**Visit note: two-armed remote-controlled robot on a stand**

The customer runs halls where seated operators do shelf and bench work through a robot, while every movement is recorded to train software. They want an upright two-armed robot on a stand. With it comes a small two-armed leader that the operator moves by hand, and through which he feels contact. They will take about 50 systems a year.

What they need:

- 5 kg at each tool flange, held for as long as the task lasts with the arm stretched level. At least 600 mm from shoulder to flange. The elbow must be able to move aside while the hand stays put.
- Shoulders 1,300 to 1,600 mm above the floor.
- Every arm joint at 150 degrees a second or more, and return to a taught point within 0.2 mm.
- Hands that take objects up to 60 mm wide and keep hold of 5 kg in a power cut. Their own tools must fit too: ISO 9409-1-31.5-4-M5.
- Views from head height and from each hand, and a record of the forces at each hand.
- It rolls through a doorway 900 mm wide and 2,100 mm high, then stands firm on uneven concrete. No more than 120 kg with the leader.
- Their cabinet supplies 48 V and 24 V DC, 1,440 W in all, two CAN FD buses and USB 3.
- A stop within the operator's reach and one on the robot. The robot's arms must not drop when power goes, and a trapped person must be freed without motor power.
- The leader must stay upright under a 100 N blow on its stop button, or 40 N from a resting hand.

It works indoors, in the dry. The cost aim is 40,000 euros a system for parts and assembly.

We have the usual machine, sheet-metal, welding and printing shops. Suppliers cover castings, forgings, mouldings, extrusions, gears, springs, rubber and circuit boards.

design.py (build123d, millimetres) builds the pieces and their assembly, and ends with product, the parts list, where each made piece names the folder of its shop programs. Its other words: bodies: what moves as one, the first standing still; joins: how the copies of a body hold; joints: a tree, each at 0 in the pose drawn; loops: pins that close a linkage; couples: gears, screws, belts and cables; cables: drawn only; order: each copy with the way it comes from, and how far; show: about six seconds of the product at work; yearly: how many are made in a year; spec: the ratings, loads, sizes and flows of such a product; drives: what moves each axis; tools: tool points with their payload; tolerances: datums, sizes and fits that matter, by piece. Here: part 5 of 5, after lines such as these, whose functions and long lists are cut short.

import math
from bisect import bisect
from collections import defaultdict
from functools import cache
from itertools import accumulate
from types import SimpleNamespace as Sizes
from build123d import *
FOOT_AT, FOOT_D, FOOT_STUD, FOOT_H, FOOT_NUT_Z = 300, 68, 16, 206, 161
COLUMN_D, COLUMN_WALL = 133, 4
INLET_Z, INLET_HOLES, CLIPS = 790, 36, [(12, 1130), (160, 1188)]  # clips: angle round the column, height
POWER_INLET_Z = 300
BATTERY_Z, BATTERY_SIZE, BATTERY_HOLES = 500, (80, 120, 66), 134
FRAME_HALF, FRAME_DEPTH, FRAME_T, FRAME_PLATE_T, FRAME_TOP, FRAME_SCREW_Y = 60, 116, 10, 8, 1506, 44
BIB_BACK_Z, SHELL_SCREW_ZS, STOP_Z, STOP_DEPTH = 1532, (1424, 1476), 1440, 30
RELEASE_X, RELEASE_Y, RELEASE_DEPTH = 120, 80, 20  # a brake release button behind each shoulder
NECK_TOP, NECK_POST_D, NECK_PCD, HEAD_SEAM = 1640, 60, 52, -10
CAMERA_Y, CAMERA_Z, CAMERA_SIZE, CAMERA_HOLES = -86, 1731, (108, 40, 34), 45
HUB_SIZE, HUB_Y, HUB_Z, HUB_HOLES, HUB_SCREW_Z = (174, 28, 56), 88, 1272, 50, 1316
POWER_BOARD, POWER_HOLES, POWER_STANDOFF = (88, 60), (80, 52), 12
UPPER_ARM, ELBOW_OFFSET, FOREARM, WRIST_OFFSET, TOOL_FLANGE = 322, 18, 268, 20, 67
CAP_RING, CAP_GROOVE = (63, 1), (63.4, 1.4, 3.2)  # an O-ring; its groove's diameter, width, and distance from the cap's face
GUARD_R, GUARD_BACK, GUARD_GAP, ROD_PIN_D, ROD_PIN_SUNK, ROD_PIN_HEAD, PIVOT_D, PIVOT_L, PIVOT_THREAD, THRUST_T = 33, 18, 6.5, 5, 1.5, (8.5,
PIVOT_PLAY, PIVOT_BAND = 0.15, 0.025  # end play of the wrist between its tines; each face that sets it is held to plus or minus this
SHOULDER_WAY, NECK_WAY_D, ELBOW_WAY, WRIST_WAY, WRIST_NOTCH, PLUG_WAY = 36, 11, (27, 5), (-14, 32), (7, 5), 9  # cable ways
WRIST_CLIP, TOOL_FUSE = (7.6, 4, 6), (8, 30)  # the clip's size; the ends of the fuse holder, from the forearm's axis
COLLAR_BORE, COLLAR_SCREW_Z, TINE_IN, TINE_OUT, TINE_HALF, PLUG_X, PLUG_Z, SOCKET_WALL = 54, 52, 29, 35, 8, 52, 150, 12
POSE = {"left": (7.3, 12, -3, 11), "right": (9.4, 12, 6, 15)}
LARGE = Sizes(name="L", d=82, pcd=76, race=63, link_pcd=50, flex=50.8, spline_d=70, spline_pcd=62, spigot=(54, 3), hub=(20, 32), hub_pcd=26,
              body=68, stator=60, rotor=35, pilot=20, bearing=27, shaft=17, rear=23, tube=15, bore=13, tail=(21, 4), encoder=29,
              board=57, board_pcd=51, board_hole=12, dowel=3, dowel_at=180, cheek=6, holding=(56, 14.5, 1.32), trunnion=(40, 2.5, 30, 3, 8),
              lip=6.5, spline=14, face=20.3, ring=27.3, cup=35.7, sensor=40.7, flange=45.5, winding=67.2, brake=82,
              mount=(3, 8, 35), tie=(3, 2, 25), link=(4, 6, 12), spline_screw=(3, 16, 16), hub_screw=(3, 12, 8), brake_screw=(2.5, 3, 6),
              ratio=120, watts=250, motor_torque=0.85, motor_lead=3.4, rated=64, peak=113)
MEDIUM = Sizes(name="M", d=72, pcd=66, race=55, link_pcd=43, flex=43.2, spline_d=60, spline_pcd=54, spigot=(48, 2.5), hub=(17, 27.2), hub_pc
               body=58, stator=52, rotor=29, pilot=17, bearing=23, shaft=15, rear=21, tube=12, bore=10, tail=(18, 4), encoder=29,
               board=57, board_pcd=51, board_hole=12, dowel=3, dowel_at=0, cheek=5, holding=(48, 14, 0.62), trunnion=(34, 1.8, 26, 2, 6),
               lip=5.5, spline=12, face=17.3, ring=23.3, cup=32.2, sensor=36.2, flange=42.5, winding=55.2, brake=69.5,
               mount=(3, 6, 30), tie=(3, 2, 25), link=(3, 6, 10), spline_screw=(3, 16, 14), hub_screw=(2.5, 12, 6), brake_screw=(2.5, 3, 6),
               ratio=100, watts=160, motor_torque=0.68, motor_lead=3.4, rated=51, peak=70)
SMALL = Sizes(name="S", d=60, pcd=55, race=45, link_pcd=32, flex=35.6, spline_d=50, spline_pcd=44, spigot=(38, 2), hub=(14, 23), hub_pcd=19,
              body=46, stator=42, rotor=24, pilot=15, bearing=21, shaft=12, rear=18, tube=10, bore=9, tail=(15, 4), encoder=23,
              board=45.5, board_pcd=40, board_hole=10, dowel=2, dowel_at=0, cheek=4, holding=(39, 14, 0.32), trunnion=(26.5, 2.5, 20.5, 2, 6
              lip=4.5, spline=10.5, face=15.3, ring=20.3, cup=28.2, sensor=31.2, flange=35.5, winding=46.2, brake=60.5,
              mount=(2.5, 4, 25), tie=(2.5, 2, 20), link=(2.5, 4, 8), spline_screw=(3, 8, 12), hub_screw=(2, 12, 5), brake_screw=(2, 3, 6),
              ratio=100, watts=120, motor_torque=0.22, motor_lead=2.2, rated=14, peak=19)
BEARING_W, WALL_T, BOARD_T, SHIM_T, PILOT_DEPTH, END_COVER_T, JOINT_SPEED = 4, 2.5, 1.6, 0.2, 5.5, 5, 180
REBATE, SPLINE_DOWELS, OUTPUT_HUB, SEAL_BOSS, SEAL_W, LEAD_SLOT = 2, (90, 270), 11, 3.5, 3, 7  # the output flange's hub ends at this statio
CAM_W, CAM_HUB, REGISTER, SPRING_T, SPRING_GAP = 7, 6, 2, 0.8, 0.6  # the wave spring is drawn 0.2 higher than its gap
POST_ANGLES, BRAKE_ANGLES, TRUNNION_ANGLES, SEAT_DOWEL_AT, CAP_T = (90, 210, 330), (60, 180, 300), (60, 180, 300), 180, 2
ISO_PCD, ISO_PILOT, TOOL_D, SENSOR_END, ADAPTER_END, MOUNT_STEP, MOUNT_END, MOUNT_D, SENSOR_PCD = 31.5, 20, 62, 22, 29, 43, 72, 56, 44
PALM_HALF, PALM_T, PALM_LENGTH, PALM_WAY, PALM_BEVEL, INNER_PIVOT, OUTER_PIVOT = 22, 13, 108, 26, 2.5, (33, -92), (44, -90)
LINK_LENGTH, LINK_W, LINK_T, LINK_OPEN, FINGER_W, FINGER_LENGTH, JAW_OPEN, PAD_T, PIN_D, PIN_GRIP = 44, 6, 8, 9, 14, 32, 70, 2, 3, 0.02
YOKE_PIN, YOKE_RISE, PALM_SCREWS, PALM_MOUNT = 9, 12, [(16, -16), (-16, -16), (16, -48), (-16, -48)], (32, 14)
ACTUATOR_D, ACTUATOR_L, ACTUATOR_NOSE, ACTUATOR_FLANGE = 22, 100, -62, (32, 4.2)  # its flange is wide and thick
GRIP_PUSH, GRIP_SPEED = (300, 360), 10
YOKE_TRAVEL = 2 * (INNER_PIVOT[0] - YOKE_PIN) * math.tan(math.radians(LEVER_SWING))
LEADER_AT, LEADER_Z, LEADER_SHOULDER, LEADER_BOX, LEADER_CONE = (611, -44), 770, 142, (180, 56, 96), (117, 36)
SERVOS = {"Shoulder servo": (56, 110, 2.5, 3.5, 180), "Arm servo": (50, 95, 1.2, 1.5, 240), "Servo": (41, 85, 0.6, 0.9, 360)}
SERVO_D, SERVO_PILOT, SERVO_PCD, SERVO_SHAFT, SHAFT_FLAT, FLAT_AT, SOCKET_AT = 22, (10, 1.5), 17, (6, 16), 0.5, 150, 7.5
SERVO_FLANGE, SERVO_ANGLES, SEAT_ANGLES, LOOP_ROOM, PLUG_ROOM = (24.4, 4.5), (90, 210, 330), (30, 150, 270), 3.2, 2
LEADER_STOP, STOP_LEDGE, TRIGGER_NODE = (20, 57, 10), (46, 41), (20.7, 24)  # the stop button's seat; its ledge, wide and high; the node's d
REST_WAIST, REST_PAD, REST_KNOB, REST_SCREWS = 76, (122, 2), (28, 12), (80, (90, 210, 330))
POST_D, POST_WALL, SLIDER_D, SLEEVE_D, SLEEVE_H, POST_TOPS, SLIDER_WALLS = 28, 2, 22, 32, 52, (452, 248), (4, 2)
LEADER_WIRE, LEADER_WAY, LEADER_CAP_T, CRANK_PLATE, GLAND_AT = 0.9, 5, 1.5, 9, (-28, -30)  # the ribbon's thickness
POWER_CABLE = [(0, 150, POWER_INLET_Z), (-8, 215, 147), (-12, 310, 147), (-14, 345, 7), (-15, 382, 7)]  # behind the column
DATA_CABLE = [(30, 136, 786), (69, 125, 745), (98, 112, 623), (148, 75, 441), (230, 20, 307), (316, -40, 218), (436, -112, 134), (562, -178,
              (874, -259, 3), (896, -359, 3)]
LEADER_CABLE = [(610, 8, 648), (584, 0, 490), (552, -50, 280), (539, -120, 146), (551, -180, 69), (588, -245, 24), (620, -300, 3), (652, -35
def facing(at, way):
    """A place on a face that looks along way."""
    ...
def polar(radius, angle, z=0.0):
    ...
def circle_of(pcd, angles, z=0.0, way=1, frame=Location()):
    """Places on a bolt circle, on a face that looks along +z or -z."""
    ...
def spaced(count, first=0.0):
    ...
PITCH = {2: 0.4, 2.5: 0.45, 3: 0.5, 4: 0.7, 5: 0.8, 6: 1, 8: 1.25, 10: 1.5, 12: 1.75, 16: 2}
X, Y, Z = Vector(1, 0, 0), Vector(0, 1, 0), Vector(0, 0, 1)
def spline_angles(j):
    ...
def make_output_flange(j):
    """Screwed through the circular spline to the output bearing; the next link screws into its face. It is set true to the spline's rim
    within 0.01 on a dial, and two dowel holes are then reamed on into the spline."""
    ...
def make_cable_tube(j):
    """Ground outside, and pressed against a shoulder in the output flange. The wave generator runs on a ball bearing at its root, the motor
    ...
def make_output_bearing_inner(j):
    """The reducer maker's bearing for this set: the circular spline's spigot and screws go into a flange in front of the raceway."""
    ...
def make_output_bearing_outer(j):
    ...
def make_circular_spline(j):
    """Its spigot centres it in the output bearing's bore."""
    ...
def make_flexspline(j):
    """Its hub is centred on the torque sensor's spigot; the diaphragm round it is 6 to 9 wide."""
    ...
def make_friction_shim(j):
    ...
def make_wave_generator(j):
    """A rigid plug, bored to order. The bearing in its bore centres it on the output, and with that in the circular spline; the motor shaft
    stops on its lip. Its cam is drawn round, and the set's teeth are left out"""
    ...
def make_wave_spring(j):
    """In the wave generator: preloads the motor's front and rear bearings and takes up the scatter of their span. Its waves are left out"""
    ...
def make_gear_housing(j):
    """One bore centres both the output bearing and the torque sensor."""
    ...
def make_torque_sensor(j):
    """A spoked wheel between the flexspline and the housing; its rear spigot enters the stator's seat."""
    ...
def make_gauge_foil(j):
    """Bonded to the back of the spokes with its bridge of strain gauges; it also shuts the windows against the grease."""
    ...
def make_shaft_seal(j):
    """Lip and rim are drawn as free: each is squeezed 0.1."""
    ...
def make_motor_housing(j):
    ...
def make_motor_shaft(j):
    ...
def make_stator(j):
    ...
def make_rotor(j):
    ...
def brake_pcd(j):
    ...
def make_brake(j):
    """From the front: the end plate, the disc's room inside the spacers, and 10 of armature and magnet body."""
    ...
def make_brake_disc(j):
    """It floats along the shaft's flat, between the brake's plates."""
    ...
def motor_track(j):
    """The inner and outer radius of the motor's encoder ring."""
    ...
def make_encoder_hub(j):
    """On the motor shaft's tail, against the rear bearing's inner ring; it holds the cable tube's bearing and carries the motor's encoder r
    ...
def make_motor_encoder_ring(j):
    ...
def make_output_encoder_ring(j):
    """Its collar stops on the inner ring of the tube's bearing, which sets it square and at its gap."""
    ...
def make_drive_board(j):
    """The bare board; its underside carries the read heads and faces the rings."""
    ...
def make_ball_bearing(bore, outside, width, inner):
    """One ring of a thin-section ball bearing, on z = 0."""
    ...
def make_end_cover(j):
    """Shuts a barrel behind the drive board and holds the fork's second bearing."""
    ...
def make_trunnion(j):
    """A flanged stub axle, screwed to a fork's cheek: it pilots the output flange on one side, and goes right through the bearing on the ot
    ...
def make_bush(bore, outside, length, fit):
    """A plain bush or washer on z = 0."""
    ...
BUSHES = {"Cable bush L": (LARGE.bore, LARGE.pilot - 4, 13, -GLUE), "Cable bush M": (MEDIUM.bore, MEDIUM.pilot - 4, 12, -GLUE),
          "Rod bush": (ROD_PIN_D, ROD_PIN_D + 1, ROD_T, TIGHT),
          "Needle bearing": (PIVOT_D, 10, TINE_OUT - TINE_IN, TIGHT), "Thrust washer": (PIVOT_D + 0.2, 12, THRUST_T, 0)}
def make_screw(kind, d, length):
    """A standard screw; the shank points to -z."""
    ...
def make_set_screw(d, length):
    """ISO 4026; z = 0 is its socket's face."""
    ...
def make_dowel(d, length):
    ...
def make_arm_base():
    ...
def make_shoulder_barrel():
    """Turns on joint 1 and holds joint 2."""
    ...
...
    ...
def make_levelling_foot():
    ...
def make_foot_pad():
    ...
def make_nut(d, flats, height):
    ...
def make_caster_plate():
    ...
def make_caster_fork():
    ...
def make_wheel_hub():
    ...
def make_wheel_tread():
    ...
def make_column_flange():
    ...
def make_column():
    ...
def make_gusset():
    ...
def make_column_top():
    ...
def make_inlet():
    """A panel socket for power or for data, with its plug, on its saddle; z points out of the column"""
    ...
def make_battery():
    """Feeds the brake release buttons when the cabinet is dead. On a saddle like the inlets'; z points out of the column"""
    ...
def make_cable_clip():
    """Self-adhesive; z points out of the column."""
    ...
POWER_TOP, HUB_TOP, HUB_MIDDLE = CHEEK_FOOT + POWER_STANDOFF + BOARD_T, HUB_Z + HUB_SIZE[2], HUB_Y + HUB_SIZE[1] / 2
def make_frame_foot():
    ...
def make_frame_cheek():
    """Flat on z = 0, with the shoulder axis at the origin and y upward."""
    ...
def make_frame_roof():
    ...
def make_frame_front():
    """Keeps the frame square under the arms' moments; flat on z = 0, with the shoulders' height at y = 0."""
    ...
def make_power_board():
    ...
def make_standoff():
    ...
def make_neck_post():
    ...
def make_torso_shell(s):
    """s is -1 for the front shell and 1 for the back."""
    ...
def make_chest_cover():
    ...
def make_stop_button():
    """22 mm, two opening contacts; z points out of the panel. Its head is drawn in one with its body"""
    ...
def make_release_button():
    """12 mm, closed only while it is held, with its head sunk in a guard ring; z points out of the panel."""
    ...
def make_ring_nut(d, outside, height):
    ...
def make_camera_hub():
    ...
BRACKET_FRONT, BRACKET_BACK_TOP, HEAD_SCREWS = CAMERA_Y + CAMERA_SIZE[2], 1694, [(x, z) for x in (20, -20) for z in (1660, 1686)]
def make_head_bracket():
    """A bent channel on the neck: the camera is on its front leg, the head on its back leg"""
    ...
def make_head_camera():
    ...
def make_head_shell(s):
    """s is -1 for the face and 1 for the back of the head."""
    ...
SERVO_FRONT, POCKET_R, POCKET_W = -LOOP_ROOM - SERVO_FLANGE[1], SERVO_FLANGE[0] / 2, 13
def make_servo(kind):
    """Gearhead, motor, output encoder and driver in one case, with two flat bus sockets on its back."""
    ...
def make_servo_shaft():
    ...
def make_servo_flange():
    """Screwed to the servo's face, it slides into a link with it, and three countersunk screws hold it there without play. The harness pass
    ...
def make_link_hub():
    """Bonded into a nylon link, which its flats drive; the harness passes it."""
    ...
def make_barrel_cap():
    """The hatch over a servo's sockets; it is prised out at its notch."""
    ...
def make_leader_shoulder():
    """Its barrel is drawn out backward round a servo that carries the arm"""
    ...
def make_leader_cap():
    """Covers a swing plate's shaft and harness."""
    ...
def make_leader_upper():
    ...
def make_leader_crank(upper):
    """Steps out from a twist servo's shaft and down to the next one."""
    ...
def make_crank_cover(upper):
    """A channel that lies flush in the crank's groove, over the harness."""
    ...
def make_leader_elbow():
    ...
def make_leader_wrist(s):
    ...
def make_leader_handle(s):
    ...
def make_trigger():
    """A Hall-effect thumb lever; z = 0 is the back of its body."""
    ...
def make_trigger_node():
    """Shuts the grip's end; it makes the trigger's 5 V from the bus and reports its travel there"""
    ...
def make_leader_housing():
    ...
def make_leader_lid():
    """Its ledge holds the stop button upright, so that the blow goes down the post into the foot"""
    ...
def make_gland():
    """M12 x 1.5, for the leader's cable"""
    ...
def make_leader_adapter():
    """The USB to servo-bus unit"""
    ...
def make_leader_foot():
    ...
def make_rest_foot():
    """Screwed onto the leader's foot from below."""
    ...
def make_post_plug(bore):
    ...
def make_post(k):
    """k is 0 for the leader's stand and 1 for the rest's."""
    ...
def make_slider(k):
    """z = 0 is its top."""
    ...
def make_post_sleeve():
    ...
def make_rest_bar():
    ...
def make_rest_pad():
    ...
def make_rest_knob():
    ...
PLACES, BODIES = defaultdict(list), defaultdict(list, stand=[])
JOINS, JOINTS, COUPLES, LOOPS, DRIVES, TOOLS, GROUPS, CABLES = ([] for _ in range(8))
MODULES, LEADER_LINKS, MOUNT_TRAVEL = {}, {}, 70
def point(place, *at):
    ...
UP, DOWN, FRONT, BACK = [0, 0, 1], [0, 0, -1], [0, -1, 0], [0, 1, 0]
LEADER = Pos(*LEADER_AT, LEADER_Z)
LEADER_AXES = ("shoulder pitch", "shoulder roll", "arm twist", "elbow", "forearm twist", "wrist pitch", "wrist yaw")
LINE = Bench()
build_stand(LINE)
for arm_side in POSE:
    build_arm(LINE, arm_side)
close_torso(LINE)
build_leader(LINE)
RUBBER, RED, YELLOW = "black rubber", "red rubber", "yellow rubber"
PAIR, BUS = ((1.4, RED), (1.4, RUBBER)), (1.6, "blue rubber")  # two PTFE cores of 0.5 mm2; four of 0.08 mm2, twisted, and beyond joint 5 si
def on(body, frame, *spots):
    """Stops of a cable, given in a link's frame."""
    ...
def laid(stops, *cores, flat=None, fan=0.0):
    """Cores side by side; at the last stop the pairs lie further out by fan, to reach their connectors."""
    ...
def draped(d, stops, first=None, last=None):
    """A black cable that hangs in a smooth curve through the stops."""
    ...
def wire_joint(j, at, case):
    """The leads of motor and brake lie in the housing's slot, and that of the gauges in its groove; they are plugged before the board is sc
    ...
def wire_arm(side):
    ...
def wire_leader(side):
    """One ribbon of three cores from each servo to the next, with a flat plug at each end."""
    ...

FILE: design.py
def wire_stand():
    fixed, grommet = lambda *spots: on("stand", Pos(), *spots), HUB_TOP + 14
    inside, under = COLUMN_D / 2 - 14, POWER_TOP - BOARD_T
    laid(fixed((0, inside, POWER_INLET_Z + 3), (0, 0, POWER_INLET_Z + 3), (0, 0, under)), (4.2, RED), (4.2, RUBBER))
    laid(fixed((0, inside, POWER_INLET_Z - 5), (0, -20, POWER_INLET_Z - 5), (0, -20, under)), (6, "grey rubber"))
    laid(fixed((0, COLUMN_D / 2 + 42, POWER_INLET_Z), *POWER_CABLE), (13, RUBBER))
    laid(fixed((6, inside, INLET_Z + 4), (6, 14, INLET_Z + 4), (6, 14, under)), BUS, BUS)
    laid(fixed((-6, inside, BATTERY_Z), (-6, 14, BATTERY_Z), (-6, 14, under)), *PAIR)
    laid(fixed((0, 85 - STOP_DEPTH, STOP_Z), (0, 25, STOP_Z), (0, 25, POWER_TOP)), (3, YELLOW), (3, YELLOW))
    for s in (1, -1):
        laid(fixed((s * RELEASE_X, RELEASE_Y - RELEASE_DEPTH, STOP_Z), (s * RELEASE_X, 52, STOP_Z), (s * 100, 54, STOP_Z - 28), (s * 76, 64, STOP_Z - 32), (s * 42, 64, STOP_Z - 32),
                   (s * 28, 25, POWER_TOP + 20), (s * 28, 25, POWER_TOP)), *PAIR)
    laid(fixed((-16, 25, POWER_TOP), (-16, 25, POWER_TOP + 16), (-3, 77.5, POWER_TOP + 8), (-3, 77.5, grommet), (-3, HUB_MIDDLE, grommet), (-3, HUB_MIDDLE, HUB_TOP)), (3, "red rubber"))
    laid(fixed((44, BRACKET_FRONT, CAMERA_Z), (44, -20, CAMERA_Z), (0, 0, NECK_TOP + 40), (0, 0, FRAME_TOP - 20), (30, 50, FRAME_TOP - 30), (30, 66, POWER_TOP + 14),
               (3, 77.5, POWER_TOP - 14), (3, 77.5, grommet), (3, HUB_MIDDLE, grommet), (3, HUB_MIDDLE, HUB_TOP)), (3, RUBBER))
    angle, z = CLIPS[1]
    clip = COLUMN_D / 2 + 7
    draped(4, fixed((-76, HUB_MIDDLE, HUB_Z), (-73, 50, z + 55), polar(clip, angle, z + 24), polar(clip, angle, z), polar(clip, angle, z - 24), polar(clip, 125, z - 130), polar(clip + 6, 95, INLET_Z + 130),
                      (0, COLUMN_D / 2 + 22, INLET_Z + 12)), DOWN, DOWN)
    draped(6, fixed((0, COLUMN_D / 2 + 42, INLET_Z), *DATA_CABLE), BACK)
    (x, z), mouth = GLAND_AT, LEADER_BOX[1] / 2 + 27
    laid(on("stand", LEADER, (-21, -17, 0), (x, -17, z), (x, mouth, z)), (4, RUBBER))
    stop_x, stop_y, foot = *LEADER_STOP[:2], LEADER_STOP[2] - STOP_DEPTH
    laid(on("stand", LEADER, (stop_x, stop_y, foot), (stop_x, stop_y, foot - 6), (stop_x, -17, foot - 6), (stop_x, -17, 0)), (1.6, YELLOW), (1.6, YELLOW))
    draped(5, on("stand", LEADER, (x, mouth, z), (-4, 78, -42), (20, 70, -78)) + fixed(*LEADER_CABLE), BACK)


wire_stand()
for arm_side in POSE:
    wire_arm(arm_side)
    wire_leader(arm_side)
for module in MODULES.values():
    wire_joint(*module)


# ---------------------------------------------------------------- What each piece is
ALUMINIUM, BLACK, WHITE, SILVER = "aluminium 6061-T6", "black anodise", "white paint", "aluminium"


def made(material, finish, *names):
    return {name: {"folder": name.lower().replace(" ", "_"), "material": material, "finish": finish} for name in names}


def bought(name, finish, grams, *threads):
    return {"bought": name, "finish": finish, "grams": grams, **({"threads": [t for lot in threads for t in lot]} if threads else {})}

def tapped(places, d, depth, male=False, pitch=None):
    return [{"male": male, "d": d, "pitch": pitch or PITCH[d], "from": point(p), "to": point(p, 0, 0, -depth)} for p in places]


# Grams of: output bearing inner and outer, circular spline, flexspline, wave generator, stator, rotor, brake and disc, encoder rings
UNIT_GRAMS = {"L": (120, 120, 100, 23, 85, 260, 110, 148, 12, 3, 4), "M": (66, 78, 66, 17, 55, 136, 46, 112, 8, 3, 4), "S": (49, 45, 46, 10, 36, 76, 22, 75, 5, 2, 3)}
THIN_BEARINGS = {10: ("6700", 1.9), 12: ("6701", 3), 15: ("6702", 3.6), 17: ("6703", 4.6), 20: ("6704", 6)}  # bore: number, grams


def thin_bearing(name, bore, outside, width):
    number, grams = THIN_BEARINGS[bore]
    return {f"{name} {race}": bought(f"thin-section ball bearing {number}-2RS {bore}x{outside}x{width}", "steel", grams / 2) for race in ("inner", "outer")}


def joint_pieces(j):
    inner, outer, spline, cup, cam, stator, rotor, brake, disc, motor_ring, output_ring = UNIT_GRAMS[j.name]
    size = round(j.flex / 2.54)
    roller = f"crossed roller output bearing for a size {size} strain wave set, {j.spigot[0]}x{j.d}, with mounting holes, sealed"
    reducer = f"strain wave reducer component set size {size}, high torque, cup with large hub bore, {j.spline_d} mm, {j.ratio}:1"
    motor = f"frameless torque motor {j.stator} mm, 48 V {j.watts} W, {j.motor_torque} N m"
    holding = "spring-applied holding brake {} x {} mm, 48 V 3 W, {} N m".format(*j.holding)
    pieces = {
        **made(ALUMINIUM, BLACK, *(f"{part} {j.name}" for part in ("Motor housing", "Gear housing", "End cover"))),
        **made("aluminium 7075-T6", SILVER, "Output flange " + j.name), **made(ALUMINIUM, SILVER, "Encoder hub " + j.name),
        **made("alloy steel 42CrMo4", "blackened steel", "Torque sensor " + j.name, "Motor shaft " + j.name),
        **made("stainless steel 304", "stainless steel", "Cable tube " + j.name), **made("stainless steel 303", "stainless steel", "Trunnion " + j.name),
        **thin_bearing("Cam bearing " + j.name, j.tube, *j.tail), **thin_bearing("Tail bearing " + j.name, j.tube, *j.tail),
        **thin_bearing("Rotor bearing " + j.name, j.shaft, j.rear, BEARING_W), **thin_bearing("Bearing " + j.name, j.pilot, j.bearing, BEARING_W)}
    return pieces | {f"{part} {j.name}": entry for part, entry in {
        "Output bearing inner": bought(roller, "steel", inner, tapped(circle_of(j.spline_pcd, spline_angles(j), -j.spline), j.spline_screw[0], j.face - 0.3 - j.spline)),
        "Wave spring": bought(f"wave spring washer for a {j.tail[0]} mm bearing, 0.15 thick, 1.4 free, 20 N at {SPRING_GAP}", "steel", 0.1) | {"flexible": True},
        "Output bearing outer": bought(roller, "steel", outer), "Circular spline": bought(reducer, "steel", spline), "Flexspline": bought(reducer, "steel", cup),
        "Wave generator": bought(reducer, "steel", cam), "Friction shim": bought(f"diamond friction shim {j.hub[1]:g} mm", "steel", round(j.hub_pcd ** 2 / 1200, 1)),
        "Shaft seal": bought(f"radial shaft seal {j.shaft}x{j.shaft + 4}x{SEAL_W} NBR", "black rubber", 0.5) | {"material": "rubber NBR"},
        "Gauge foil": bought(f"polyimide ring foil {j.stator - 3} mm with a strain gauge bridge, 1000 ohm", "#b8791e plastic", round(j.stator ** 2 / 5000, 1)),
        "Stator": bought(motor, "copper", stator), "Rotor": bought(motor, "blackened steel", rotor),
        "Brake": bought(holding, "zinc steel", brake, tapped(circle_of(brake_pcd(j), BRAKE_ANGLES, -j.brake, -1), j.brake_screw[0], 4.5)),
        "Brake disc": bought(holding, "blackened steel", disc),
        "Motor encoder ring": bought("magnetic encoder ring {:g}x{:g}, one multipole track".format(*(2 * r for r in motor_track(j))), "dark grey plastic", motor_ring),
        "Output encoder ring": bought(f"magnetic nonius encoder ring {j.tube}x{j.encoder}, 18 bit", "dark grey plastic", output_ring)}.items()}


STANDARDS = {"Screw": ("ISO4762", "blackened steel"), "Bolt": ("ISO4762", "stainless steel"), "Countersunk screw": ("ISO10642", "blackened steel"),
             "Button screw": ("ISO7380", "blackened steel"), "Cap screw": ("ISO10642", "stainless steel"),
             "Set screw": ("ISO4026", "blackened steel"), "Tapping screw": ("TAPPING", "blackened steel"), "Dowel": ("ISO2338", "steel"), "Nut": ("ISO4032", "zinc steel")}
CASTER, FOOT = "swivel caster 100 mm, plate 84 x 64, 120 kg", "levelling foot M16 x 160, 68 mm"
SERVO_NAMES = {kind: f"bus servo gearmotor {SERVO_D} x {length} mm, 24 V, planetary, {rated} N m ({peak} peak), absolute output encoder, flatted 6 mm shaft on two ball bearings"
               for kind, (length, _, rated, peak, _) in SERVOS.items()}
GRIP_DRIVE = "linear actuator {} x {} mm, 48 V 16 W, geared motor with self-locking lead screw and driver, {} N ({} N peak), stroke 25".format(ACTUATOR_D, ACTUATOR_L, *GRIP_PUSH)
SOCKET, RELEASE = "M12 panel socket with right-angle plug, 48 V 4 A", "guarded momentary push button 12 mm, 48 V DC 1 A"
STOP = "emergency stop button 22 mm, two NC contacts, 24 V"
PIECES = {
    **joint_pieces(LARGE), **joint_pieces(MEDIUM), **joint_pieces(SMALL),
    **made("mild steel S235", WHITE, "Base plate", "Column flange", "Column", "Gusset", "Column top"),
    **made("mild steel S235", "black paint", "Leader foot", "Rest foot"),
    **made(ALUMINIUM, SILVER, "Frame foot", "Frame cheek", "Frame roof", "Frame front", "Neck post", "Arm ring", "Sensor adapter", "Gripper mount", "Camera bracket", "Post plug", "Slider plug"),
    **made(ALUMINIUM, WHITE, "Shoulder fork", "Upper arm", "Elbow fork", "Wrist fork"),
    **made(ALUMINIUM, BLACK, "Arm base", "Shoulder barrel", "Shoulder cap", "Forearm frame", "Wrist barrel", "Wrist cap", "Tool flange", "Palm front", "Palm back", "Finger",
           "Post long", "Post short", "Slider long", "Slider short"),
    **made("aluminium 7075-T6", BLACK, "Wrist crank", "Yoke", "Finger lever", "Finger link"),
    **made(ALUMINIUM, "#d9b3a5 paint", "Post sleeve"), **made("aluminium 5052-H32", SILVER, "Head bracket"), **made("aluminium 5052-H32", "black paint", "Rest bar"),
    **made("stainless steel 304", "stainless steel", "Wrist rod"), **made("alloy steel 42CrMo4", "blackened steel", "Rod pin"),
    **made("rubber NBR", "black rubber", "Finger pad", "Rest pad"),
    **made("PA12", WHITE, "Torso front", "Torso back", "Elbow cover left", "Elbow cover right", "Forearm cover outer", "Forearm cover inner"),
    **made("PA12", "#232326 paint", "Chest cover"), **made("PA12", "glossy black paint", "Face", "Head back"),
    **made("PA12", "black plastic", "Shoulder liner", "Leader housing", "Leader lid", "Leader cap", "Barrel cap", "Leader shoulder", "Crank cover long", "Crank cover short", "Leader elbow",
           "Leader wrist left", "Leader wrist right", "Leader handle left", "Leader handle right"),
    **made(ALUMINIUM, BLACK, "Leader upper", "Leader crank long", "Leader crank short"), **made(ALUMINIUM, SILVER, "Servo flange", "Link hub"),
    **made("FR4", "green", "Drive board L", "Drive board S", "Power board"),
    "Caster plate": bought(CASTER, "zinc steel", 260), "Caster fork": bought(CASTER, "zinc steel", 380), "Wheel hub": bought(CASTER, "grey plastic", 130),
    "Wheel tread": bought(CASTER, "#8c1c22 plastic", 110), "Foot pad": bought(FOOT, "#d8401c plastic", 35),
    "Levelling foot": bought(FOOT, "chrome", 400, tapped([Pos(0, 0, FOOT_H)], FOOT_STUD, FOOT_H - 45, male=True)),
    "Inlet": bought("hybrid panel connector with plug, two CAN FD buses and USB 3", "black plastic", 70), "Cable clip": bought("self-adhesive cable clip", "black plastic", 5),
    "Power inlet": bought("hybrid panel connector with plug, 48 V, two contacts of 40 A and eight of 5 A", "black plastic", 90),
    "Battery": bought("lithium iron phosphate battery pack 48 V 1.5 Ah, with fuse, protection and charge lamp", "black plastic", 800),
    "Release button": bought(RELEASE, "black plastic", 8, tapped([Pos()], 12, 12, male=True, pitch=1)), "Release nut": bought(RELEASE, "brass", 2, tapped([Pos()], 12, 3, pitch=1)),
    "Harness connector": bought("flat latching wire-to-wire connector, 2 poles of 6.5 A or 4 of 2 A", "white plastic", 0.4),
    "Tool fuse": bought("in-line fuse holder with fuse, 63 V DC 2 A", "black plastic", 2), "Wrist clip": bought("self-adhesive wire clip", "black plastic", 0.2),
    "Cable bush S": bought("slit nylon edge bush {}x{}x4".format(*WRIST_NOTCH), "black plastic", 0.1),
    "Knuckle pin": bought(f"headed dowel pin {PIN_D} m6 x {2 * PALM_T}, stainless, ground", "stainless steel", 1.8),
    "Rest knob": bought(f"knob screw M6 x 16, {REST_KNOB[0]} mm", "black plastic", 14, tapped([Pos()], 6, 16, male=True)),
    "Standoff": bought("hexagon standoff M3 x 12, male-female", "brass", 2, tapped([Pos()], 3, 6, male=True), tapped([Pos(0, 0, POWER_STANDOFF)], 3, 7)),
    "Stop button": bought(STOP, "red plastic", 60, tapped([Pos()], 22, 14, male=True, pitch=1)), "Stop nut": bought(STOP, "black plastic", 4, tapped([Pos()], 22, 6, pitch=1)),
    "Camera hub": bought("powered USB 3 hub, 24 V", "black plastic", 240),
    "Head camera": bought("stereo depth camera, USB 3, 5 V 3 W", "#1c1c1e plastic", 135,
                          tapped([facing((x, CAMERA_SIZE[2], 10), Y) for x in (CAMERA_HOLES / 2, -CAMERA_HOLES / 2)], 3, 7)),
    "Hand camera": bought("short-range depth camera 42 x 42 x 23, USB 3, 5 V 2 W", "black plastic", 62, tapped([Pos(x, 0, 0) for x in (10, -10)], 3, 5)),
    "Force sensor": bought("six-axis force and torque sensor 62 mm, 500 N, 20 N m, threefold overload, 48 V", SILVER, 180, tapped(circle_of(SENSOR_PCD, spaced(4), -SENSOR_END, -1), 4, 8)),
    "Tool socket": bought(SOCKET, "black plastic", 25, tapped([Pos()], 12, SOCKET_WALL + 4, male=True, pitch=1)), "Socket nut": bought(SOCKET, "brass", 2, tapped([Pos()], 12, 3, pitch=1)),
    "Cap ring": {"bought": "ORING {}x{}".format(*CAP_RING), "finish": "black rubber", "material": "rubber NBR"},
    "Cable boot": bought("strain relief grommet for 5 mm cable", "black rubber", 0.9) | {"material": "rubber NBR"},
    "Gland": {"bought": "GLAND M12", "finish": "black plastic"}, "Gland nut": {"bought": "ISO4035 M12x1.5", "finish": "zinc steel"},
    "Gripper actuator": bought(GRIP_DRIVE, BLACK, 165), "Actuator rod": bought(GRIP_DRIVE, "steel", 7, tapped([Pos(0, 0, yoke_z() + YOKE_RISE)], 3, 4.5, male=True)),
    "Needle bearing": bought("drawn cup needle bearing HK0606 6x10x6", "steel", 1.5),  # cup and needles are drawn as one ring
    "Thrust washer": bought("polymer thrust washer 6.2x12x0.5, self-adhesive", "black plastic", 0.1),
    "Wrist pivot": bought(f"low-head shoulder screw {PIVOT_D} x {PIVOT_L}, M{PIVOT_THREAD[0]}, hardened and ground", "steel", 4, tapped([Pos()], *PIVOT_THREAD, male=True)),
    **{name: bought("nylon cable bush {:g}x{:g}x{:g}".format(*BUSHES[name]), "white plastic", grams)
       for name, grams in (("Cable bush L", 1), ("Cable bush M", 0.7))},
    "Rod bush": bought("PTFE-lined bronze plain bearing {:g}x{:g}x{:g}".format(*BUSHES["Rod bush"]), "bronze", 0.25),
    **{kind: bought(name, "steel", SERVOS[kind][1] - 6, tapped(circle_of(SERVO_PCD, SERVO_ANGLES, SERVO_FRONT), 2.5, 4.5)) for kind, name in SERVO_NAMES.items()},
    **{kind + " shaft": bought(name, "blackened steel", 6) for kind, name in SERVO_NAMES.items()},
    "Trigger": bought("Hall-effect force-sensing thumb lever 12 mm, 5 V", "black plastic", 6), "Trigger node": bought("potted servo bus node, 24 V, with 5 V supply and analogue input", "black plastic", 8),
    "Leader adapter": bought("USB to servo bus adapter, 24 V, two outputs fused at 3 A, two stop loops led through", "black plastic", 18),
    **{name: {"bought": f"{STANDARDS[kind][0]} {size}", "finish": STANDARDS[kind][1]} for name in PLACES for kind, _, size in [name.rpartition(" ")] if kind in STANDARDS}}


def both(moves):
    return {f"{who}{side} {axis}": value for who in ("", "leader ") for side in POSE for axis, value in moves.items() if axis != "grip" or not who}


SHOW = [{"move": both({"shoulder pitch": 20, "elbow": 70, "wrist pitch": 25}), "seconds": 1.5},
        {"move": both({"shoulder roll": 10, "arm twist": -10, "forearm twist": 60, "wrist yaw": -25}), "seconds": 1.2},
        {"move": both({"grip": round(YOKE_TRAVEL, 2)}), "seconds": 0.7},
        {"move": both({"shoulder pitch": 50, "shoulder roll": 25, "arm twist": 20, "elbow": 85, "forearm twist": -40, "wrist pitch": -30, "wrist yaw": 20}), "seconds": 1.5},
        {"move": both({"grip": 0, "shoulder roll": 0, "arm twist": 0, "forearm twist": 0, "wrist yaw": 0}), "seconds": 1},
        {"move": both(dict.fromkeys(LEADER_AXES, 0)), "seconds": 1.5}]


def copies(name, shape):
    return [place * shape for place in PLACES[name]]


if __name__ == "__main__":
    assembly = Compound(children=[
        *copies("Base plate", make_base_plate()),  # Base plate
        *copies("Caster plate", make_caster_plate()),  # Caster plate
        *copies("Caster fork", make_caster_fork()),  # Caster fork
        *copies("Wheel hub", make_wheel_hub()),  # Wheel hub
        *copies("Wheel tread", make_wheel_tread()),  # Wheel tread
        *copies("Foot pad", make_foot_pad()),  # Foot pad
        *copies("Levelling foot", make_levelling_foot()),  # Levelling foot
        *copies("Column flange", make_column_flange()),  # Column flange
        *copies("Column", make_column()),  # Column
        *copies("Gusset", make_gusset()),  # Gusset
        *copies("Column top", make_column_top()),  # Column top
        *copies("Inlet", make_inlet()),  # Inlet
        *copies("Power inlet", make_inlet()),  # Power inlet
        *copies("Battery", make_battery()),  # Battery
        *copies("Cable clip", make_cable_clip()),  # Cable clip
        *copies("Frame foot", make_frame_foot()),  # Frame foot
        *copies("Frame cheek", make_frame_cheek()),  # Frame cheek
        *copies("Standoff", make_standoff()),  # Standoff
        *copies("Power board", make_power_board()),  # Power board
        *copies("Frame roof", make_frame_roof()),  # Frame roof
        *copies("Neck post", make_neck_post()),  # Neck post
        *copies("Frame front", make_frame_front()),  # Frame front
        *copies("Wrist barrel", make_wrist_barrel()),  # Wrist barrel
        *copies("Cable bush S", make_wire_guide((*WRIST_NOTCH, 4), (5.4, 2.8))),  # Cable bush S
        *copies("Wrist clip", make_wire_guide(WRIST_CLIP, (5.8, 2.4))),  # Wrist clip
        *copies("Thrust washer", make_bush(*BUSHES["Thrust washer"])),  # Thrust washer
        *copies("Motor housing S", make_motor_housing(SMALL)),  # Motor housing S
        *copies("Bearing S inner", make_ball_bearing(SMALL.pilot, SMALL.bearing, BEARING_W, True)),  # Bearing S inner
        *copies("Bearing S outer", make_ball_bearing(SMALL.pilot, SMALL.bearing, BEARING_W, False)),  # Bearing S outer
        *copies("Brake S", make_brake(SMALL)),  # Brake S
        *copies("Brake disc S", make_brake_disc(SMALL)),  # Brake disc S
        *copies("Stator S", make_stator(SMALL)),  # Stator S
        *copies("Motor shaft S", make_motor_shaft(SMALL)),  # Motor shaft S
        *copies("Rotor S", make_rotor(SMALL)),  # Rotor S
        *copies("Wave spring S", make_wave_spring(SMALL)),  # Wave spring S
        *copies("Torque sensor S", make_torque_sensor(SMALL)),  # Torque sensor S
        *copies("Gauge foil S", make_gauge_foil(SMALL)),  # Gauge foil S
        *copies("Shaft seal S", make_shaft_seal(SMALL)),  # Shaft seal S
        *copies("Friction shim S", make_friction_shim(SMALL)),  # Friction shim S
        *copies("Flexspline S", make_flexspline(SMALL)),  # Flexspline S
        *copies("Wave generator S", make_wave_generator(SMALL)),  # Wave generator S
        *copies("Gear housing S", make_gear_housing(SMALL)),  # Gear housing S
        *copies("Output bearing inner S", make_output_bearing_inner(SMALL)),  # Output bearing inner S
        *copies("Output bearing outer S", make_output_bearing_outer(SMALL)),  # Output bearing outer S
        *copies("Circular spline S", make_circular_spline(SMALL)),  # Circular spline S
        *copies("Output flange S", make_output_flange(SMALL)),  # Output flange S
        *copies("Cable tube S", make_cable_tube(SMALL)),  # Cable tube S
        *copies("Cam bearing S inner", make_ball_bearing(SMALL.tube, *SMALL.tail, True)),  # Cam bearing S inner
        *copies("Cam bearing S outer", make_ball_bearing(SMALL.tube, *SMALL.tail, False)),  # Cam bearing S outer
        *copies("Rotor bearing S inner", make_ball_bearing(SMALL.shaft, SMALL.rear, BEARING_W, True)),  # Rotor bearing S inner
        *copies("Rotor bearing S outer", make_ball_bearing(SMALL.shaft, SMALL.rear, BEARING_W, False)),  # Rotor bearing S outer
        *copies("Encoder hub S", make_encoder_hub(SMALL)),  # Encoder hub S
        *copies("Tail bearing S inner", make_ball_bearing(SMALL.tube, *SMALL.tail, True)),  # Tail bearing S inner
        *copies("Tail bearing S outer", make_ball_bearing(SMALL.tube, *SMALL.tail, False)),  # Tail bearing S outer
        *copies("Motor encoder ring S", make_motor_encoder_ring(SMALL)),  # Motor encoder ring S
        *copies("Output encoder ring S", make_output_encoder_ring(SMALL)),  # Output encoder ring S
        *copies("Drive board S", make_drive_board(SMALL)),  # Drive board S
        *copies("End cover S", make_end_cover(SMALL)),  # End cover S
        *copies("Wrist fork", make_wrist_fork()),  # Wrist fork
        *copies("Trunnion S", make_trunnion(SMALL)),  # Trunnion S
        *copies("Wrist cap", make_wrist_cap()),  # Wrist cap
        *copies("Tool flange", make_tool_flange()),  # Tool flange
        *copies("Forearm frame", make_forearm_frame()),  # Forearm frame
        *copies("Tool fuse", make_tool_fuse()),  # Tool fuse
        *copies("Wrist crank", make_wrist_crank()),  # Wrist crank
        *copies("Needle bearing", make_bush(*BUSHES["Needle bearing"])),  # Needle bearing
        *copies("Wrist pivot", make_wrist_pivot()),  # Wrist pivot
        *copies("Wrist rod", make_wrist_rod()),  # Wrist rod
        *copies("Rod bush", make_bush(*BUSHES["Rod bush"])),  # Rod bush
        *copies("Rod pin", make_rod_pin()),  # Rod pin
        *copies("Elbow fork", make_elbow_fork()),  # Elbow fork
        *copies("Forearm cover outer", make_forearm_cover(1)),  # Forearm cover outer
        *copies("Tool socket", make_tool_socket()),  # Tool socket
        *copies("Socket nut", make_ring_nut(12, 16, 3)),  # Socket nut
        *copies("Forearm cover inner", make_forearm_cover(-1)),  # Forearm cover inner
        *copies("Upper arm", make_upper_arm()),  # Upper arm
        *copies("Arm ring", make_arm_ring()),  # Arm ring
        *copies("Motor housing M", make_motor_housing(MEDIUM)),  # Motor housing M
        *copies("Bearing M inner", make_ball_bearing(MEDIUM.pilot, MEDIUM.bearing, BEARING_W, True)),  # Bearing M inner
        *copies("Bearing M outer", make_ball_bearing(MEDIUM.pilot, MEDIUM.bearing, BEARING_W, False)),  # Bearing M outer
        *copies("Brake M", make_brake(MEDIUM)),  # Brake M
        *copies("Brake disc M", make_brake_disc(MEDIUM)),  # Brake disc M
        *copies("Stator M", make_stator(MEDIUM)),  # Stator M
        *copies("Motor shaft M", make_motor_shaft(MEDIUM)),  # Motor shaft M
        *copies("Rotor M", make_rotor(MEDIUM)),  # Rotor M
        *copies("Wave spring M", make_wave_spring(MEDIUM)),  # Wave spring M
        *copies("Torque sensor M", make_torque_sensor(MEDIUM)),  # Torque sensor M
        *copies("Gauge foil M", make_gauge_foil(MEDIUM)),  # Gauge foil M
        *copies("Shaft seal M", make_shaft_seal(MEDIUM)),  # Shaft seal M
        *copies("Friction shim M", make_friction_shim(MEDIUM)),  # Friction shim M
        *copies("Flexspline M", make_flexspline(MEDIUM)),  # Flexspline M
        *copies("Wave generator M", make_wave_generator(MEDIUM)),  # Wave generator M
        *copies("Gear housing M", make_gear_housing(MEDIUM)),  # Gear housing M
        *copies("Output bearing inner M", make_output_bearing_inner(MEDIUM)),  # Output bearing inner M
        *copies("Output bearing outer M", make_output_bearing_outer(MEDIUM)),  # Output bearing outer M
        *copies("Circular spline M", make_circular_spline(MEDIUM)),  # Circular spline M
        *copies("Output flange M", make_output_flange(MEDIUM)),  # Output flange M
        *copies("Cable tube M", make_cable_tube(MEDIUM)),  # Cable tube M
        *copies("Cam bearing M inner", make_ball_bearing(MEDIUM.tube, *MEDIUM.tail, True)),  # Cam bearing M inner
        *copies("Cam bearing M outer", make_ball_bearing(MEDIUM.tube, *MEDIUM.tail, False)),  # Cam bearing M outer
        *copies("Rotor bearing M inner", make_ball_bearing(MEDIUM.shaft, MEDIUM.rear, BEARING_W, True)),  # Rotor bearing M inner
        *copies("Rotor bearing M outer", make_ball_bearing(MEDIUM.shaft, MEDIUM.rear, BEARING_W, False)),  # Rotor bearing M outer
        *copies("Encoder hub M", make_encoder_hub(MEDIUM)),  # Encoder hub M
        *copies("Tail bearing M inner", make_ball_bearing(MEDIUM.tube, *MEDIUM.tail, True)),  # Tail bearing M inner
        *copies("Tail bearing M outer", make_ball_bearing(MEDIUM.tube, *MEDIUM.tail, False)),  # Tail bearing M outer
        *copies("Motor encoder ring M", make_motor_encoder_ring(MEDIUM)),  # Motor encoder ring M
        *copies("Output encoder ring M", make_output_encoder_ring(MEDIUM)),  # Output encoder ring M
        *copies("Drive board L", make_drive_board(MEDIUM)),  # Drive board L
        *copies("End cover M", make_end_cover(MEDIUM)),  # End cover M
        *copies("Shoulder fork", make_shoulder_fork()),  # Shoulder fork
        *copies("Shoulder liner", make_shoulder_liner()),  # Shoulder liner
        *copies("Trunnion M", make_trunnion(MEDIUM)),  # Trunnion M
        *copies("Cable bush M", make_bush(*BUSHES["Cable bush M"])),  # Cable bush M
        *copies("Harness connector", make_connector()),  # Harness connector
        *copies("Elbow cover left", make_elbow_cover(1)),  # Elbow cover left
        *copies("Elbow cover right", make_elbow_cover(-1)),  # Elbow cover right
        *copies("Arm base", make_arm_base()),  # Arm base
        *copies("Motor housing L", make_motor_housing(LARGE)),  # Motor housing L
        *copies("Bearing L inner", make_ball_bearing(LARGE.pilot, LARGE.bearing, BEARING_W, True)),  # Bearing L inner
        *copies("Bearing L outer", make_ball_bearing(LARGE.pilot, LARGE.bearing, BEARING_W, False)),  # Bearing L outer
        *copies("Brake L", make_brake(LARGE)),  # Brake L
        *copies("Brake disc L", make_brake_disc(LARGE)),  # Brake disc L
        *copies("Stator L", make_stator(LARGE)),  # Stator L
        *copies("Motor shaft L", make_motor_shaft(LARGE)),  # Motor shaft L
        *copies("Rotor L", make_rotor(LARGE)),  # Rotor L
        *copies("Wave spring L", make_wave_spring(LARGE)),  # Wave spring L
        *copies("Torque sensor L", make_torque_sensor(LARGE)),  # Torque sensor L
        *copies("Gauge foil L", make_gauge_foil(LARGE)),  # Gauge foil L
        *copies("Shaft seal L", make_shaft_seal(LARGE)),  # Shaft seal L
        *copies("Friction shim L", make_friction_shim(LARGE)),  # Friction shim L
        *copies("Flexspline L", make_flexspline(LARGE)),  # Flexspline L
        *copies("Wave generator L", make_wave_generator(LARGE)),  # Wave generator L
        *copies("Gear housing L", make_gear_housing(LARGE)),  # Gear housing L
        *copies("Output bearing inner L", make_output_bearing_inner(LARGE)),  # Output bearing inner L
        *copies("Output bearing outer L", make_output_bearing_outer(LARGE)),  # Output bearing outer L
        *copies("Circular spline L", make_circular_spline(LARGE)),  # Circular spline L
        *copies("Output flange L", make_output_flange(LARGE)),  # Output flange L
        *copies("Cable tube L", make_cable_tube(LARGE)),  # Cable tube L
        *copies("Cam bearing L inner", make_ball_bearing(LARGE.tube, *LARGE.tail, True)),  # Cam bearing L inner
        *copies("Cam bearing L outer", make_ball_bearing(LARGE.tube, *LARGE.tail, False)),  # Cam bearing L outer
        *copies("Rotor bearing L inner", make_ball_bearing(LARGE.shaft, LARGE.rear, BEARING_W, True)),  # Rotor bearing L inner
        *copies("Rotor bearing L outer", make_ball_bearing(LARGE.shaft, LARGE.rear, BEARING_W, False)),  # Rotor bearing L outer
        *copies("Encoder hub L", make_encoder_hub(LARGE)),  # Encoder hub L
        *copies("Tail bearing L inner", make_ball_bearing(LARGE.tube, *LARGE.tail, True)),  # Tail bearing L inner
        *copies("Tail bearing L outer", make_ball_bearing(LARGE.tube, *LARGE.tail, False)),  # Tail bearing L outer
        *copies("Motor encoder ring L", make_motor_encoder_ring(LARGE)),  # Motor encoder ring L
        *copies("Output encoder ring L", make_output_encoder_ring(LARGE)),  # Output encoder ring L
        *copies("Shoulder barrel", make_shoulder_barrel()),  # Shoulder barrel
        *copies("End cover L", make_end_cover(LARGE)),  # End cover L
        *copies("Trunnion L", make_trunnion(LARGE)),  # Trunnion L
        *copies("Cable bush L", make_bush(*BUSHES["Cable bush L"])),  # Cable bush L
        *copies("Shoulder cap", make_shoulder_cap()),  # Shoulder cap
        *copies("Cap ring", make_cap_ring()),  # Cap ring
        *copies("Force sensor", make_force_sensor()),  # Force sensor
        *copies("Sensor adapter", make_sensor_adapter()),  # Sensor adapter
        *copies("Palm front", make_palm(-1)),  # Palm front
        *copies("Gripper actuator", make_gripper_actuator()),  # Gripper actuator
        *copies("Actuator rod", make_actuator_rod()),  # Actuator rod
        *copies("Yoke", make_yoke()),  # Yoke
        *copies("Finger lever", make_finger_link(True)),  # Finger lever
        *copies("Finger", make_finger()),  # Finger
        *copies("Finger link", make_finger_link(False)),  # Finger link
        *copies("Finger pad", make_finger_pad()),  # Finger pad
        *copies("Cable boot", make_cable_boot()),  # Cable boot
        *copies("Palm back", make_palm(1)),  # Palm back
        *copies("Knuckle pin", make_knuckle_pin()),  # Knuckle pin
        *copies("Gripper mount", make_gripper_mount()),  # Gripper mount
        *copies("Camera bracket", make_camera_bracket()),  # Camera bracket
        *copies("Hand camera", make_hand_camera()),  # Hand camera
        *copies("Torso front", make_torso_shell(-1)),  # Torso front
        *copies("Torso back", make_torso_shell(1)),  # Torso back
        *copies("Stop button", make_stop_button()),  # Stop button
        *copies("Stop nut", make_ring_nut(22, 29, 6)),  # Stop nut
        *copies("Release button", make_release_button()),  # Release button
        *copies("Release nut", make_ring_nut(12, 16, 3)),  # Release nut
        *copies("Camera hub", make_camera_hub()),  # Camera hub
        *copies("Chest cover", make_chest_cover()),  # Chest cover
        *copies("Head bracket", make_head_bracket()),  # Head bracket
        *copies("Head camera", make_head_camera()),  # Head camera
        *copies("Head back", make_head_shell(1)),  # Head back
        *copies("Face", make_head_shell(-1)),  # Face
        *copies("Post long", make_post(0)),  # Post long
        *copies("Post plug", make_post_plug(POST_D - 2 * POST_WALL)),  # Post plug
        *copies("Leader foot", make_leader_foot()),  # Leader foot
        *copies("Post sleeve", make_post_sleeve()),  # Post sleeve
        *copies("Slider long", make_slider(0)),  # Slider long
        *copies("Post short", make_post(1)),  # Post short
        *copies("Rest foot", make_rest_foot()),  # Rest foot
        *copies("Slider short", make_slider(1)),  # Slider short
        *copies("Slider plug", make_post_plug(SLIDER_D - 2 * SLIDER_WALLS[1])),  # Slider plug
        *copies("Rest bar", make_rest_bar()),  # Rest bar
        *copies("Rest pad", make_rest_pad()),  # Rest pad
        *copies("Rest knob", make_rest_knob()),  # Rest knob
        *copies("Leader housing", make_leader_housing()),  # Leader housing
        *copies("Leader adapter", make_leader_adapter()),  # Leader adapter
        *copies("Leader lid", make_leader_lid()),  # Leader lid
        *copies("Gland", make_gland()),  # Gland
        *copies("Gland nut", make_nut(12, 18, 6)),  # Gland nut
        *copies("Shoulder servo", make_servo("Shoulder servo")),  # Shoulder servo
        *copies("Shoulder servo shaft", make_servo_shaft()),  # Shoulder servo shaft

        *copies("Servo flange", make_servo_flange()),  # Servo flange
        *copies("Link hub", make_link_hub()),  # Link hub
        *copies("Leader shoulder", make_leader_shoulder()),  # Leader shoulder
        *copies("Leader upper", make_leader_upper()),  # Leader upper
        *copies("Leader cap", make_leader_cap()),  # Leader cap
        *copies("Barrel cap", make_barrel_cap()),  # Barrel cap
        *copies("Arm servo", make_servo("Arm servo")),  # Arm servo
        *copies("Arm servo shaft", make_servo_shaft()),  # Arm servo shaft
        *copies("Servo", make_servo("Servo")),  # Servo
        *copies("Servo shaft", make_servo_shaft()),  # Servo shaft
        *copies("Crank cover long", make_crank_cover(True)),  # Crank cover long
        *copies("Crank cover short", make_crank_cover(False)),  # Crank cover short
        *copies("Leader crank long", make_leader_crank(True)),  # Leader crank long
        *copies("Leader elbow", make_leader_elbow()),  # Leader elbow
        *copies("Leader crank short", make_leader_crank(False)),  # Leader crank short
        *copies("Leader wrist left", make_leader_wrist(1)),  # Leader wrist left
        *copies("Leader handle left", make_leader_handle(1)),  # Leader handle left
        *copies("Trigger", make_trigger()),  # Trigger
        *copies("Trigger node", make_trigger_node()),  # Trigger node
        *copies("Leader wrist right", make_leader_wrist(-1)),  # Leader wrist right
        *copies("Leader handle right", make_leader_handle(-1)),  # Leader handle right
        *copies("Bolt M10x20", make_screw("ISO4762", 10, 20)),  # Bolt M10x20
        *copies("Button screw M3x12", make_screw("ISO7380", 3, 12)),  # Button screw M3x12
        *copies("Button screw M3x14", make_screw("ISO7380", 3, 14)),  # Button screw M3x14
        *copies("Button screw M3x16", make_screw("ISO7380", 3, 16)),  # Button screw M3x16
        *copies("Button screw M4x10", make_screw("ISO7380", 4, 10)),  # Button screw M4x10
        *copies("Cap screw M3x10", make_screw("ISO10642", 3, 10)),  # Cap screw M3x10
        *copies("Countersunk screw M2.5x10", make_screw("ISO10642", 2.5, 10)),  # Countersunk screw M2.5x10
        *copies("Countersunk screw M2.5x6", make_screw("ISO10642", 2.5, 6)),  # Countersunk screw M2.5x6
        *copies("Countersunk screw M2.5x8", make_screw("ISO10642", 2.5, 8)),  # Countersunk screw M2.5x8
        *copies("Countersunk screw M2x10", make_screw("ISO10642", 2, 10)),  # Countersunk screw M2x10
        *copies("Countersunk screw M2x6", make_screw("ISO10642", 2, 6)),  # Countersunk screw M2x6
        *copies("Countersunk screw M3x10", make_screw("ISO10642", 3, 10)),  # Countersunk screw M3x10
        *copies("Countersunk screw M3x8", make_screw("ISO10642", 3, 8)),  # Countersunk screw M3x8
        *copies("Countersunk screw M5x12", make_screw("ISO10642", 5, 12)),  # Countersunk screw M5x12
        *copies("Countersunk screw M5x16", make_screw("ISO10642", 5, 16)),  # Countersunk screw M5x16
        *copies("Countersunk screw M6x20", make_screw("ISO10642", 6, 20)),  # Countersunk screw M6x20
        *copies("Dowel 2x6", make_dowel(2, 6)),  # Dowel 2x6
        *copies("Dowel 2x8", make_dowel(2, 8)),  # Dowel 2x8
        *copies("Dowel 3x10", make_dowel(3, 10)),  # Dowel 3x10
        *copies("Dowel 3x14", make_dowel(3, 14)),  # Dowel 3x14
        *copies("Dowel 3x8", make_dowel(3, 8)),  # Dowel 3x8
        *copies("Dowel 4x12", make_dowel(4, 12)),  # Dowel 4x12
        *copies("Dowel 5x10", make_dowel(5, 10)),  # Dowel 5x10
        *copies("Nut M16", make_nut(16, 24, 14.8)),  # Nut M16
        *copies("Screw M2.5x20", make_screw("ISO4762", 2.5, 20)),  # Screw M2.5x20
        *copies("Screw M2.5x25", make_screw("ISO4762", 2.5, 25)),  # Screw M2.5x25
        *copies("Screw M2.5x6", make_screw("ISO4762", 2.5, 6)),  # Screw M2.5x6
        *copies("Screw M2.5x8", make_screw("ISO4762", 2.5, 8)),  # Screw M2.5x8
        *copies("Screw M2x10", make_screw("ISO4762", 2, 10)),  # Screw M2x10
        *copies("Screw M2x5", make_screw("ISO4762", 2, 5)),  # Screw M2x5
        *copies("Screw M2x6", make_screw("ISO4762", 2, 6)),  # Screw M2x6
        *copies("Screw M3x10", make_screw("ISO4762", 3, 10)),  # Screw M3x10
        *copies("Screw M3x12", make_screw("ISO4762", 3, 12)),  # Screw M3x12
        *copies("Screw M3x16", make_screw("ISO4762", 3, 16)),  # Screw M3x16
        *copies("Screw M3x25", make_screw("ISO4762", 3, 25)),  # Screw M3x25
        *copies("Screw M3x30", make_screw("ISO4762", 3, 30)),  # Screw M3x30
        *copies("Screw M3x35", make_screw("ISO4762", 3, 35)),  # Screw M3x35
        *copies("Screw M3x6", make_screw("ISO4762", 3, 6)),  # Screw M3x6
        *copies("Screw M3x8", make_screw("ISO4762", 3, 8)),  # Screw M3x8
        *copies("Screw M4x10", make_screw("ISO4762", 4, 10)),  # Screw M4x10
        *copies("Screw M4x12", make_screw("ISO4762", 4, 12)),  # Screw M4x12
        *copies("Screw M4x16", make_screw("ISO4762", 4, 16)),  # Screw M4x16
        *copies("Screw M4x18", make_screw("ISO4762", 4, 18)),  # Screw M4x18
        *copies("Screw M4x8", make_screw("ISO4762", 4, 8)),  # Screw M4x8
        *copies("Screw M5x16", make_screw("ISO4762", 5, 16)),  # Screw M5x16
        *copies("Screw M5x8", make_screw("ISO4762", 5, 8)),  # Screw M5x8
        *copies("Screw M6x16", make_screw("ISO4762", 6, 16)),  # Screw M6x16
        *copies("Screw M8x14", make_screw("ISO4762", 8, 14)),  # Screw M8x14
        *copies("Set screw M4x6", make_set_screw(4, 6)),  # Set screw M4x6
        *copies("Tapping screw 2.2x9.5", make_screw("TAPPING", 2.2, 9.5)),  # Tapping screw 2.2x9.5
        *copies("Tapping screw 2.9x13", make_screw("TAPPING", 2.9, 13)),  # Tapping screw 2.9x13
        *copies("Tapping screw 2.9x9.5", make_screw("TAPPING", 2.9, 9.5)),  # Tapping screw 2.9x9.5
    ])

product = {
    "name": "Dual-arm teleoperation robot on a stand, with its leader",
    "yearly": 50,
    "pieces": PIECES,
    "bodies": dict(BODIES),
    "joins": JOINS,
    "tolerances": {"Wrist barrel": {"features": [{"at": [s * PIVOT_FLAT, 0, WRIST_OFFSET - PIVOT_D], "place": PIVOT_BAND} for s in (1, -1)]},
                   "Forearm frame": {"features": [{"at": [s * TINE_IN, 0, PIVOT_D - FOREARM], "place": PIVOT_BAND} for s in (1, -1)]}},
    "joints": JOINTS,
    "couples": COUPLES,
    "loops": LOOPS,
    "drives": DRIVES,
    "tools": TOOLS,
    # Rails, all from the controller's cabinet, which is left out, but for the battery that feeds HAND when the cabinet is dead:
    #   48 V, 25 A, switched: 2 x 4 mm2 in the 13 mm cable to the power inlet and on to the power board. The controller holds each arm to 12 A and each forearm to 6 A.
    #   Eight cores of 0.5 mm2 in that cable: the four of the stop loops, a return, and three rails of 48 V, 2 A. AUX is unswitched; through diodes, it or the switched rail
    #   feeds the hub's 24 V, 1 A converter (1 A fuse). SAFE is live while the safety relay is in (1 A fuse an arm). HAND is live only while both contactors are open (1.5 A fuse).
    #   Battery: the power board charges it from AUX. A relay there joins it to HAND only while the switched 48 V rail is dead, and a diode keeps it from feeding the cabinet.
    #   24 V, 6 A, switched: 2 x 0.5 mm2 in the leader's cable to its adapter, which fuses each arm's bus at 3 A (seven servos of 0.4 A and the trigger's node).
    #   5 V from the hub: the cameras, by their USB cables. 12 V, 5 V and 3.3 V are made on each drive board. The 6 mm cable at the inlet carries only the two CAN buses and USB.
    # Stop: the buttons on the leader's ledge, on the torso and on the cabinet lie in series in both channels (yellow pairs, then four cores of the leader's and of the power cable).
    #   The cabinet's safety relay opens SAFE with two contacts. On each drive board SAFE alone feeds the gate driver and the brake coil, so torque ends and the brakes shut
    #   with no software, whatever a sinking arm feeds back; each processor reads SAFE and its bus voltage. The relay also drops two DC contactors in series, with poles in
    #   both switched rails. It watches their mirror contacts and needs its reset key; the braking resistor is on the robot's side of them.
    # Brake release: only after a stop, and while it is held, the guarded button behind a shoulder opens that arm's brakes and shorts the windings of its motors. A level arm
    #   then sinks at about 7 degrees a second, or 18 with 5 kg, and can be pushed aside; the other hand reaches its elbow.
    # Buses: one CAN FD bus an arm, 1 Mbit/s with data at 5. One command frame and nine replies take 0.6 ms, for a cycle of 1 kHz. It runs as one line from the controller
    #   through joints 1 to 7, back to the tool socket, and through the force sensor to the gripper, and has 120 ohm at the controller and in the gripper.
    # Arms: every 0.5 mm2 pair starts at a 6.3 A fuse on the power board or a large drive board. Two pairs run from board to board as far as the elbow, and one beyond.
    #   The blue cable carries CAN, the release wire and SAFE. Each has its own keyed plug (6.5 A, 7.5 x 2 at most), which passes the 9 mm ways. The runs through the
    #   shoulder's and the elbow's forks are in two halves: each is plugged into its board on the bench, and they are mated under the shoulder's cap and the elbow's cover.
    #   Motor: yellow lead (6 x 0.34 mm2; small joints 3 x 0.25), six-FET bridge. Brake: white lead, low-side FET with its diode. Torque sensor: grey lead, bridge amplifier.
    #   Heads on the board's underside read both rings at 0.4: the motor's ring, with the motor's pole count, gives the angle within a pole pair, and the output's nonius ring tells which pair.
    # Gripper and force sensor: 48 V from the board of joint 5 and CAN from joint 7, through the 2 A tool fuse, the tool socket and the black loops. There is no fan.
    # Leader: its ribbon's flat plugs (4.5 x 1.6) pass the 5 mm holes and open grooves; each servo is plugged before it slides into its link, or under its barrel's cap.
    # Plugs, the slack for twisting and the harness's PTFE wrap in each joint are not drawn, nor the splice of the two harnesses that leave joint 5
    "cables": CABLES,
    "order": GROUPS + LINE.steps,
    "show": SHOW,
    "spec": {"grams": 101800, "volts": 48, "watts": 1440,
             "loads": [{"on": "Stop button-2", "newtons": 100, "way": DOWN}, {"on": "Rest pad-1", "newtons": 40, "way": DOWN}]},  # a blow of the hand; a hand at rest
}
